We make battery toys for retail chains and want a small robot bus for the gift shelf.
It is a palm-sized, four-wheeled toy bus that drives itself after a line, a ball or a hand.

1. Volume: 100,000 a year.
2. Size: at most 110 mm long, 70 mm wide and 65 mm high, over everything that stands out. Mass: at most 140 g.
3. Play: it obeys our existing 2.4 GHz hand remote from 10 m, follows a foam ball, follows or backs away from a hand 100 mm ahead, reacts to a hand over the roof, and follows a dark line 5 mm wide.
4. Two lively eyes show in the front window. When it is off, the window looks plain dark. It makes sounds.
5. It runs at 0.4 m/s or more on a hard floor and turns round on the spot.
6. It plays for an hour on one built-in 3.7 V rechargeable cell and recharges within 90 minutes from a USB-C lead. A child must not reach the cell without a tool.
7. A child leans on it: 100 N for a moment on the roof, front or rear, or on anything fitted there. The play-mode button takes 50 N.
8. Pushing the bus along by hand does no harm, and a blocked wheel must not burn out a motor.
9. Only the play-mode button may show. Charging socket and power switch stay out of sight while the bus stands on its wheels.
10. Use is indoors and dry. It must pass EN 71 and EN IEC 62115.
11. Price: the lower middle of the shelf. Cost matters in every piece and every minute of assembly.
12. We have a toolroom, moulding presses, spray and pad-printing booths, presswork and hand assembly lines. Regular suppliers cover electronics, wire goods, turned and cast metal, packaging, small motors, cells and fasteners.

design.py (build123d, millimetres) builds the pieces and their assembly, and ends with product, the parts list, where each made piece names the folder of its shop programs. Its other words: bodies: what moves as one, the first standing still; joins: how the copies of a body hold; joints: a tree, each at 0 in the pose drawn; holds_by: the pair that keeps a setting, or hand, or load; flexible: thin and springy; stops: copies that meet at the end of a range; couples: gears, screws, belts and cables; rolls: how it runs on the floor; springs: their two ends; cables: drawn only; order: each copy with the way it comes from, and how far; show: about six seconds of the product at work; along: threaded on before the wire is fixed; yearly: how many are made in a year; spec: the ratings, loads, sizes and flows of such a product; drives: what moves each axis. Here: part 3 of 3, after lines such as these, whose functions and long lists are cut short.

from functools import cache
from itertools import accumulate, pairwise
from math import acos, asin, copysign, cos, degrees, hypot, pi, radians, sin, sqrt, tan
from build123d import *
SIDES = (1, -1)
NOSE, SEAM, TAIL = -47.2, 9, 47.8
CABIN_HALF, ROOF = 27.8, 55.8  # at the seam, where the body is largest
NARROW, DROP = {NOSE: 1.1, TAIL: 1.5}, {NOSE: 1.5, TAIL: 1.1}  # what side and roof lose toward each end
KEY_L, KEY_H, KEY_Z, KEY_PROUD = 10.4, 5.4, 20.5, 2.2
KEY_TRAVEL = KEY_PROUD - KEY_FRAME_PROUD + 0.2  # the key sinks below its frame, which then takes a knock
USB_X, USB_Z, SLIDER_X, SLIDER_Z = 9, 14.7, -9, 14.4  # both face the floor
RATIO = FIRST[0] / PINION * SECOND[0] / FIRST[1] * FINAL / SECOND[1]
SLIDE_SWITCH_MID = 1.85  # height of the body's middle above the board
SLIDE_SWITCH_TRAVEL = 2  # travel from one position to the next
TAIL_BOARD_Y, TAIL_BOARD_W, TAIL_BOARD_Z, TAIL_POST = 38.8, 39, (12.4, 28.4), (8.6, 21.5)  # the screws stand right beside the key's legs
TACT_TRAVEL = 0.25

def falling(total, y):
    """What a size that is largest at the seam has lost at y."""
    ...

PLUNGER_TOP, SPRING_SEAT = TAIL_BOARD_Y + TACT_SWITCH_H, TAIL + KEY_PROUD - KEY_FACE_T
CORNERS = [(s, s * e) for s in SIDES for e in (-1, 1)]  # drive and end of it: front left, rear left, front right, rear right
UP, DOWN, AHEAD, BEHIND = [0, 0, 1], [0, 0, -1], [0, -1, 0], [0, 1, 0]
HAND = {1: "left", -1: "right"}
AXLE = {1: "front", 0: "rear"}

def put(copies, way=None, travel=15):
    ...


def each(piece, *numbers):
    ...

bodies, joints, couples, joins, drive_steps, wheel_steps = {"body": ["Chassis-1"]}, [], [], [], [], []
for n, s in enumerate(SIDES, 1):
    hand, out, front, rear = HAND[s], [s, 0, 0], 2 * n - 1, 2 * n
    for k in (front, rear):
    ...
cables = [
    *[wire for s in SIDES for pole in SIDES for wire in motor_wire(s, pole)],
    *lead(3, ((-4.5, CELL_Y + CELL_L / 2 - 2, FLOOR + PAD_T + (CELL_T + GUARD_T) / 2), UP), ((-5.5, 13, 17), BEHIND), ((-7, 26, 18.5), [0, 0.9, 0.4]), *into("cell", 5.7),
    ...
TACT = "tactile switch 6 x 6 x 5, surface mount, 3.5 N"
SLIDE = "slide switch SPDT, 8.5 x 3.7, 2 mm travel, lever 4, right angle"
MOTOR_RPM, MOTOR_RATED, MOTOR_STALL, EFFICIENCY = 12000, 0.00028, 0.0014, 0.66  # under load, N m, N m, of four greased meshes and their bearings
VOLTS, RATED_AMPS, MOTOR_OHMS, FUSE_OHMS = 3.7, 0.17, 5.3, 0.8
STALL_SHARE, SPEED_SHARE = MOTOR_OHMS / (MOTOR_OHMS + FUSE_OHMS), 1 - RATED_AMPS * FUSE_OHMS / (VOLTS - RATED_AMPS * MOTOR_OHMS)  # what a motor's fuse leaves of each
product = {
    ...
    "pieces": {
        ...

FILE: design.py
        "Key switch": {"bought": TACT, "material": "pa6", "finish": "black plastic", "grams": 0.25},
        "Key switch plunger": {"bought": TACT, "material": "pom", "finish": "grey plastic", "grams": 0.034},
        "Power switch": {"bought": SLIDE, "material": "zinc steel", "finish": "zinc steel", "grams": 0.24},
        "Power slider": {"bought": SLIDE, "material": "pom", "finish": "black plastic", "grams": 0.04},
    },
    "bodies": {**bodies, "mode key": ["Mode key-1"], "key plunger": ["Key switch plunger-1"], "power slider": ["Power slider-1"]},
    "joins": joins + [
        *[[f"Lamp bezel-{n}", "Front shell-1", "glue"] for n in (1, 2)], ["Rear window-1", "Rear shell-1", "glue"], ["Rear shell-1", "Front shell-1", "snap"],
        ["Cell pad-1", "Chassis-1", "glue"], ["Cell-1", "Cell pad-1", "glue"], ["Diffuser-1", "Light mask-1", "glue"],  # by their own adhesive
        ["Cell guard-1", "Cell-1", "glue"],  # the cell's maker welds it to the tabs and tapes it on
        ["Speaker gasket-1", "Chassis-1", "glue"],
        ["Key switch-1", "Tail board-1", "solder"], ["Power switch-1", "Tail board-1", "solder"]],

    "joints": joints + [
        {"name": "mode key", "type": "slide", "on": "body", "moves": "mode key", "at": [0, TAIL, KEY_Z], "axis": AHEAD, "range": [0, KEY_TRAVEL]},
        {"name": "key plunger", "type": "slide", "on": "body", "moves": "key plunger", "at": [0, PLUNGER_TOP, KEY_Z], "axis": AHEAD, "range": [0, TACT_TRAVEL]},
        {"name": "power slider", "type": "slide", "on": "body", "moves": "power slider", "at": [SLIDER_X, TAIL_BOARD_Y + SLIDE_SWITCH_MID, SLIDER_Z], "axis": [-1, 0, 0],
         "range": [0, SLIDE_SWITCH_TRAVEL], "holds_by": ["Power slider-1", "Power switch-1"]}],
    "stops": [{"joint": "mode key", "at": 0, "between": ["Mode key-1", "Rear shell-1"]},
              {"joint": "mode key", "at": KEY_TRAVEL, "between": ["Mode key-1", "Tail board-1"]}],
    "springs": [{"copy": "Key spring-1", "from": ["key plunger", [0, PLUNGER_TOP, KEY_Z]], "to": ["mode key", [0, SPRING_SEAT, KEY_Z]]}],
    "couples": couples,
    "drives": [{"joint": f"front {HAND[s]} wheel", "by": [f"Motor-{n}", f"Motor shaft-{n}"], "rated": round(MOTOR_RATED * RATIO * EFFICIENCY, 4),
                "peak": round(MOTOR_STALL * STALL_SHARE * RATIO * EFFICIENCY, 3), "speed": round(6 * MOTOR_RPM * SPEED_SHARE / RATIO)} for n, s in enumerate(SIDES, 1)],
    "rolls": {"along": AHEAD, "wheels": [[f"{AXLE[k % 2]} {HAND[s]} wheel", f"Tyre-{k}"] for k, (s, _) in enumerate(CORNERS, 1)]},
    "cables": cables,
    "order": [
        put("Chassis-1"), put("Line board-1", UP), put(each("Board screw", 9, 10), UP), put("Speaker-1, Speaker cone-1, Speaker gasket-1, Speaker terminals-1", UP), put("Cell pad-1", UP),
        put("Cell-1, Cell guard-1", UP),  # pressed onto its pad in the open tub; it is built in, and its plug goes in last of all
        *drive_steps, put("Main board-1", UP), put(each("Main board screw", 1, 2), UP),
        {"group": "tail board", "steps": [put("Tail board-1"), put("Key switch-1, Key switch plunger-1", BEHIND), put("Power switch-1, Power slider-1", BEHIND)]},
        {"group": "tail", "steps": [put("Rear shell-1"), put("Rear window-1", AHEAD, 45), put("Mode key-1", AHEAD, 45), put("Key spring-1", AHEAD, 45), put("@tail board", AHEAD, 45), put(each("Board screw", 4, 5), AHEAD, 40)]},
        {"group": "mask", "steps": [put("Light mask-1"), put("Diffuser-1", AHEAD)]},
        {"group": "cabin", "steps": [
            put("Front shell-1"), put(each("Lamp bezel", 1, 2), AHEAD), put("Windscreen-1", BEHIND, 60), put("@mask", BEHIND, 60), put("Display board-1", BEHIND, 60),
            put(each("Board screw", 6, 7, 8), BEHIND, 60), put(each("Lamp hood", 1, 2), BEHIND, 60), put("Nose board-1", BEHIND, 60), put("Board screw-1", BEHIND, 60),
            put("@tail", BEHIND), put("Roof funnel-1", UP), put("Roof hood-1", DOWN, 50), put("Roof board-1", DOWN, 50), put(each("Board screw", 2, 3), DOWN, 50)]},
        put("@cabin", UP, 40),  # its leads are plugged in while it lies beside the chassis; they have no steps of their own
        put(each("Body screw", *range(1, 7)), DOWN), *wheel_steps],
    "show": [{"move": {"power slider": SLIDE_SWITCH_TRAVEL}, "seconds": 0.4}, {"move": {"mode key": KEY_TRAVEL, "key plunger": TACT_TRAVEL}, "seconds": 0.3},
             {"move": {"mode key": 0, "key plunger": 0}, "light": True, "seconds": 0.3},
             {"move": {"roll": 160}, "seconds": 2.5}, {"move": {"roll": 0}, "seconds": 2.5}],
    "spec": {"size": [63.6, 97.2, 57.4], "grams": 110, "volts": VOLTS, "run_hours": 1,
             "loads": [{"on": "Front shell-1", "newtons": 100, "way": DOWN, "at": [0, -10, ROOF - falling(DROP, -10)]},  # a child's hand on the roof, for a moment
                       {"on": "Rear shell-1", "newtons": 100, "way": DOWN, "at": [0, 30, ROOF - falling(DROP, 30)]},
                       {"on": "Roof funnel-1", "newtons": 100, "way": DOWN},
                       {"on": "Mode key-1", "newtons": 50, "way": AHEAD, "at": [0, TAIL + KEY_PROUD, KEY_Z]}]},
}
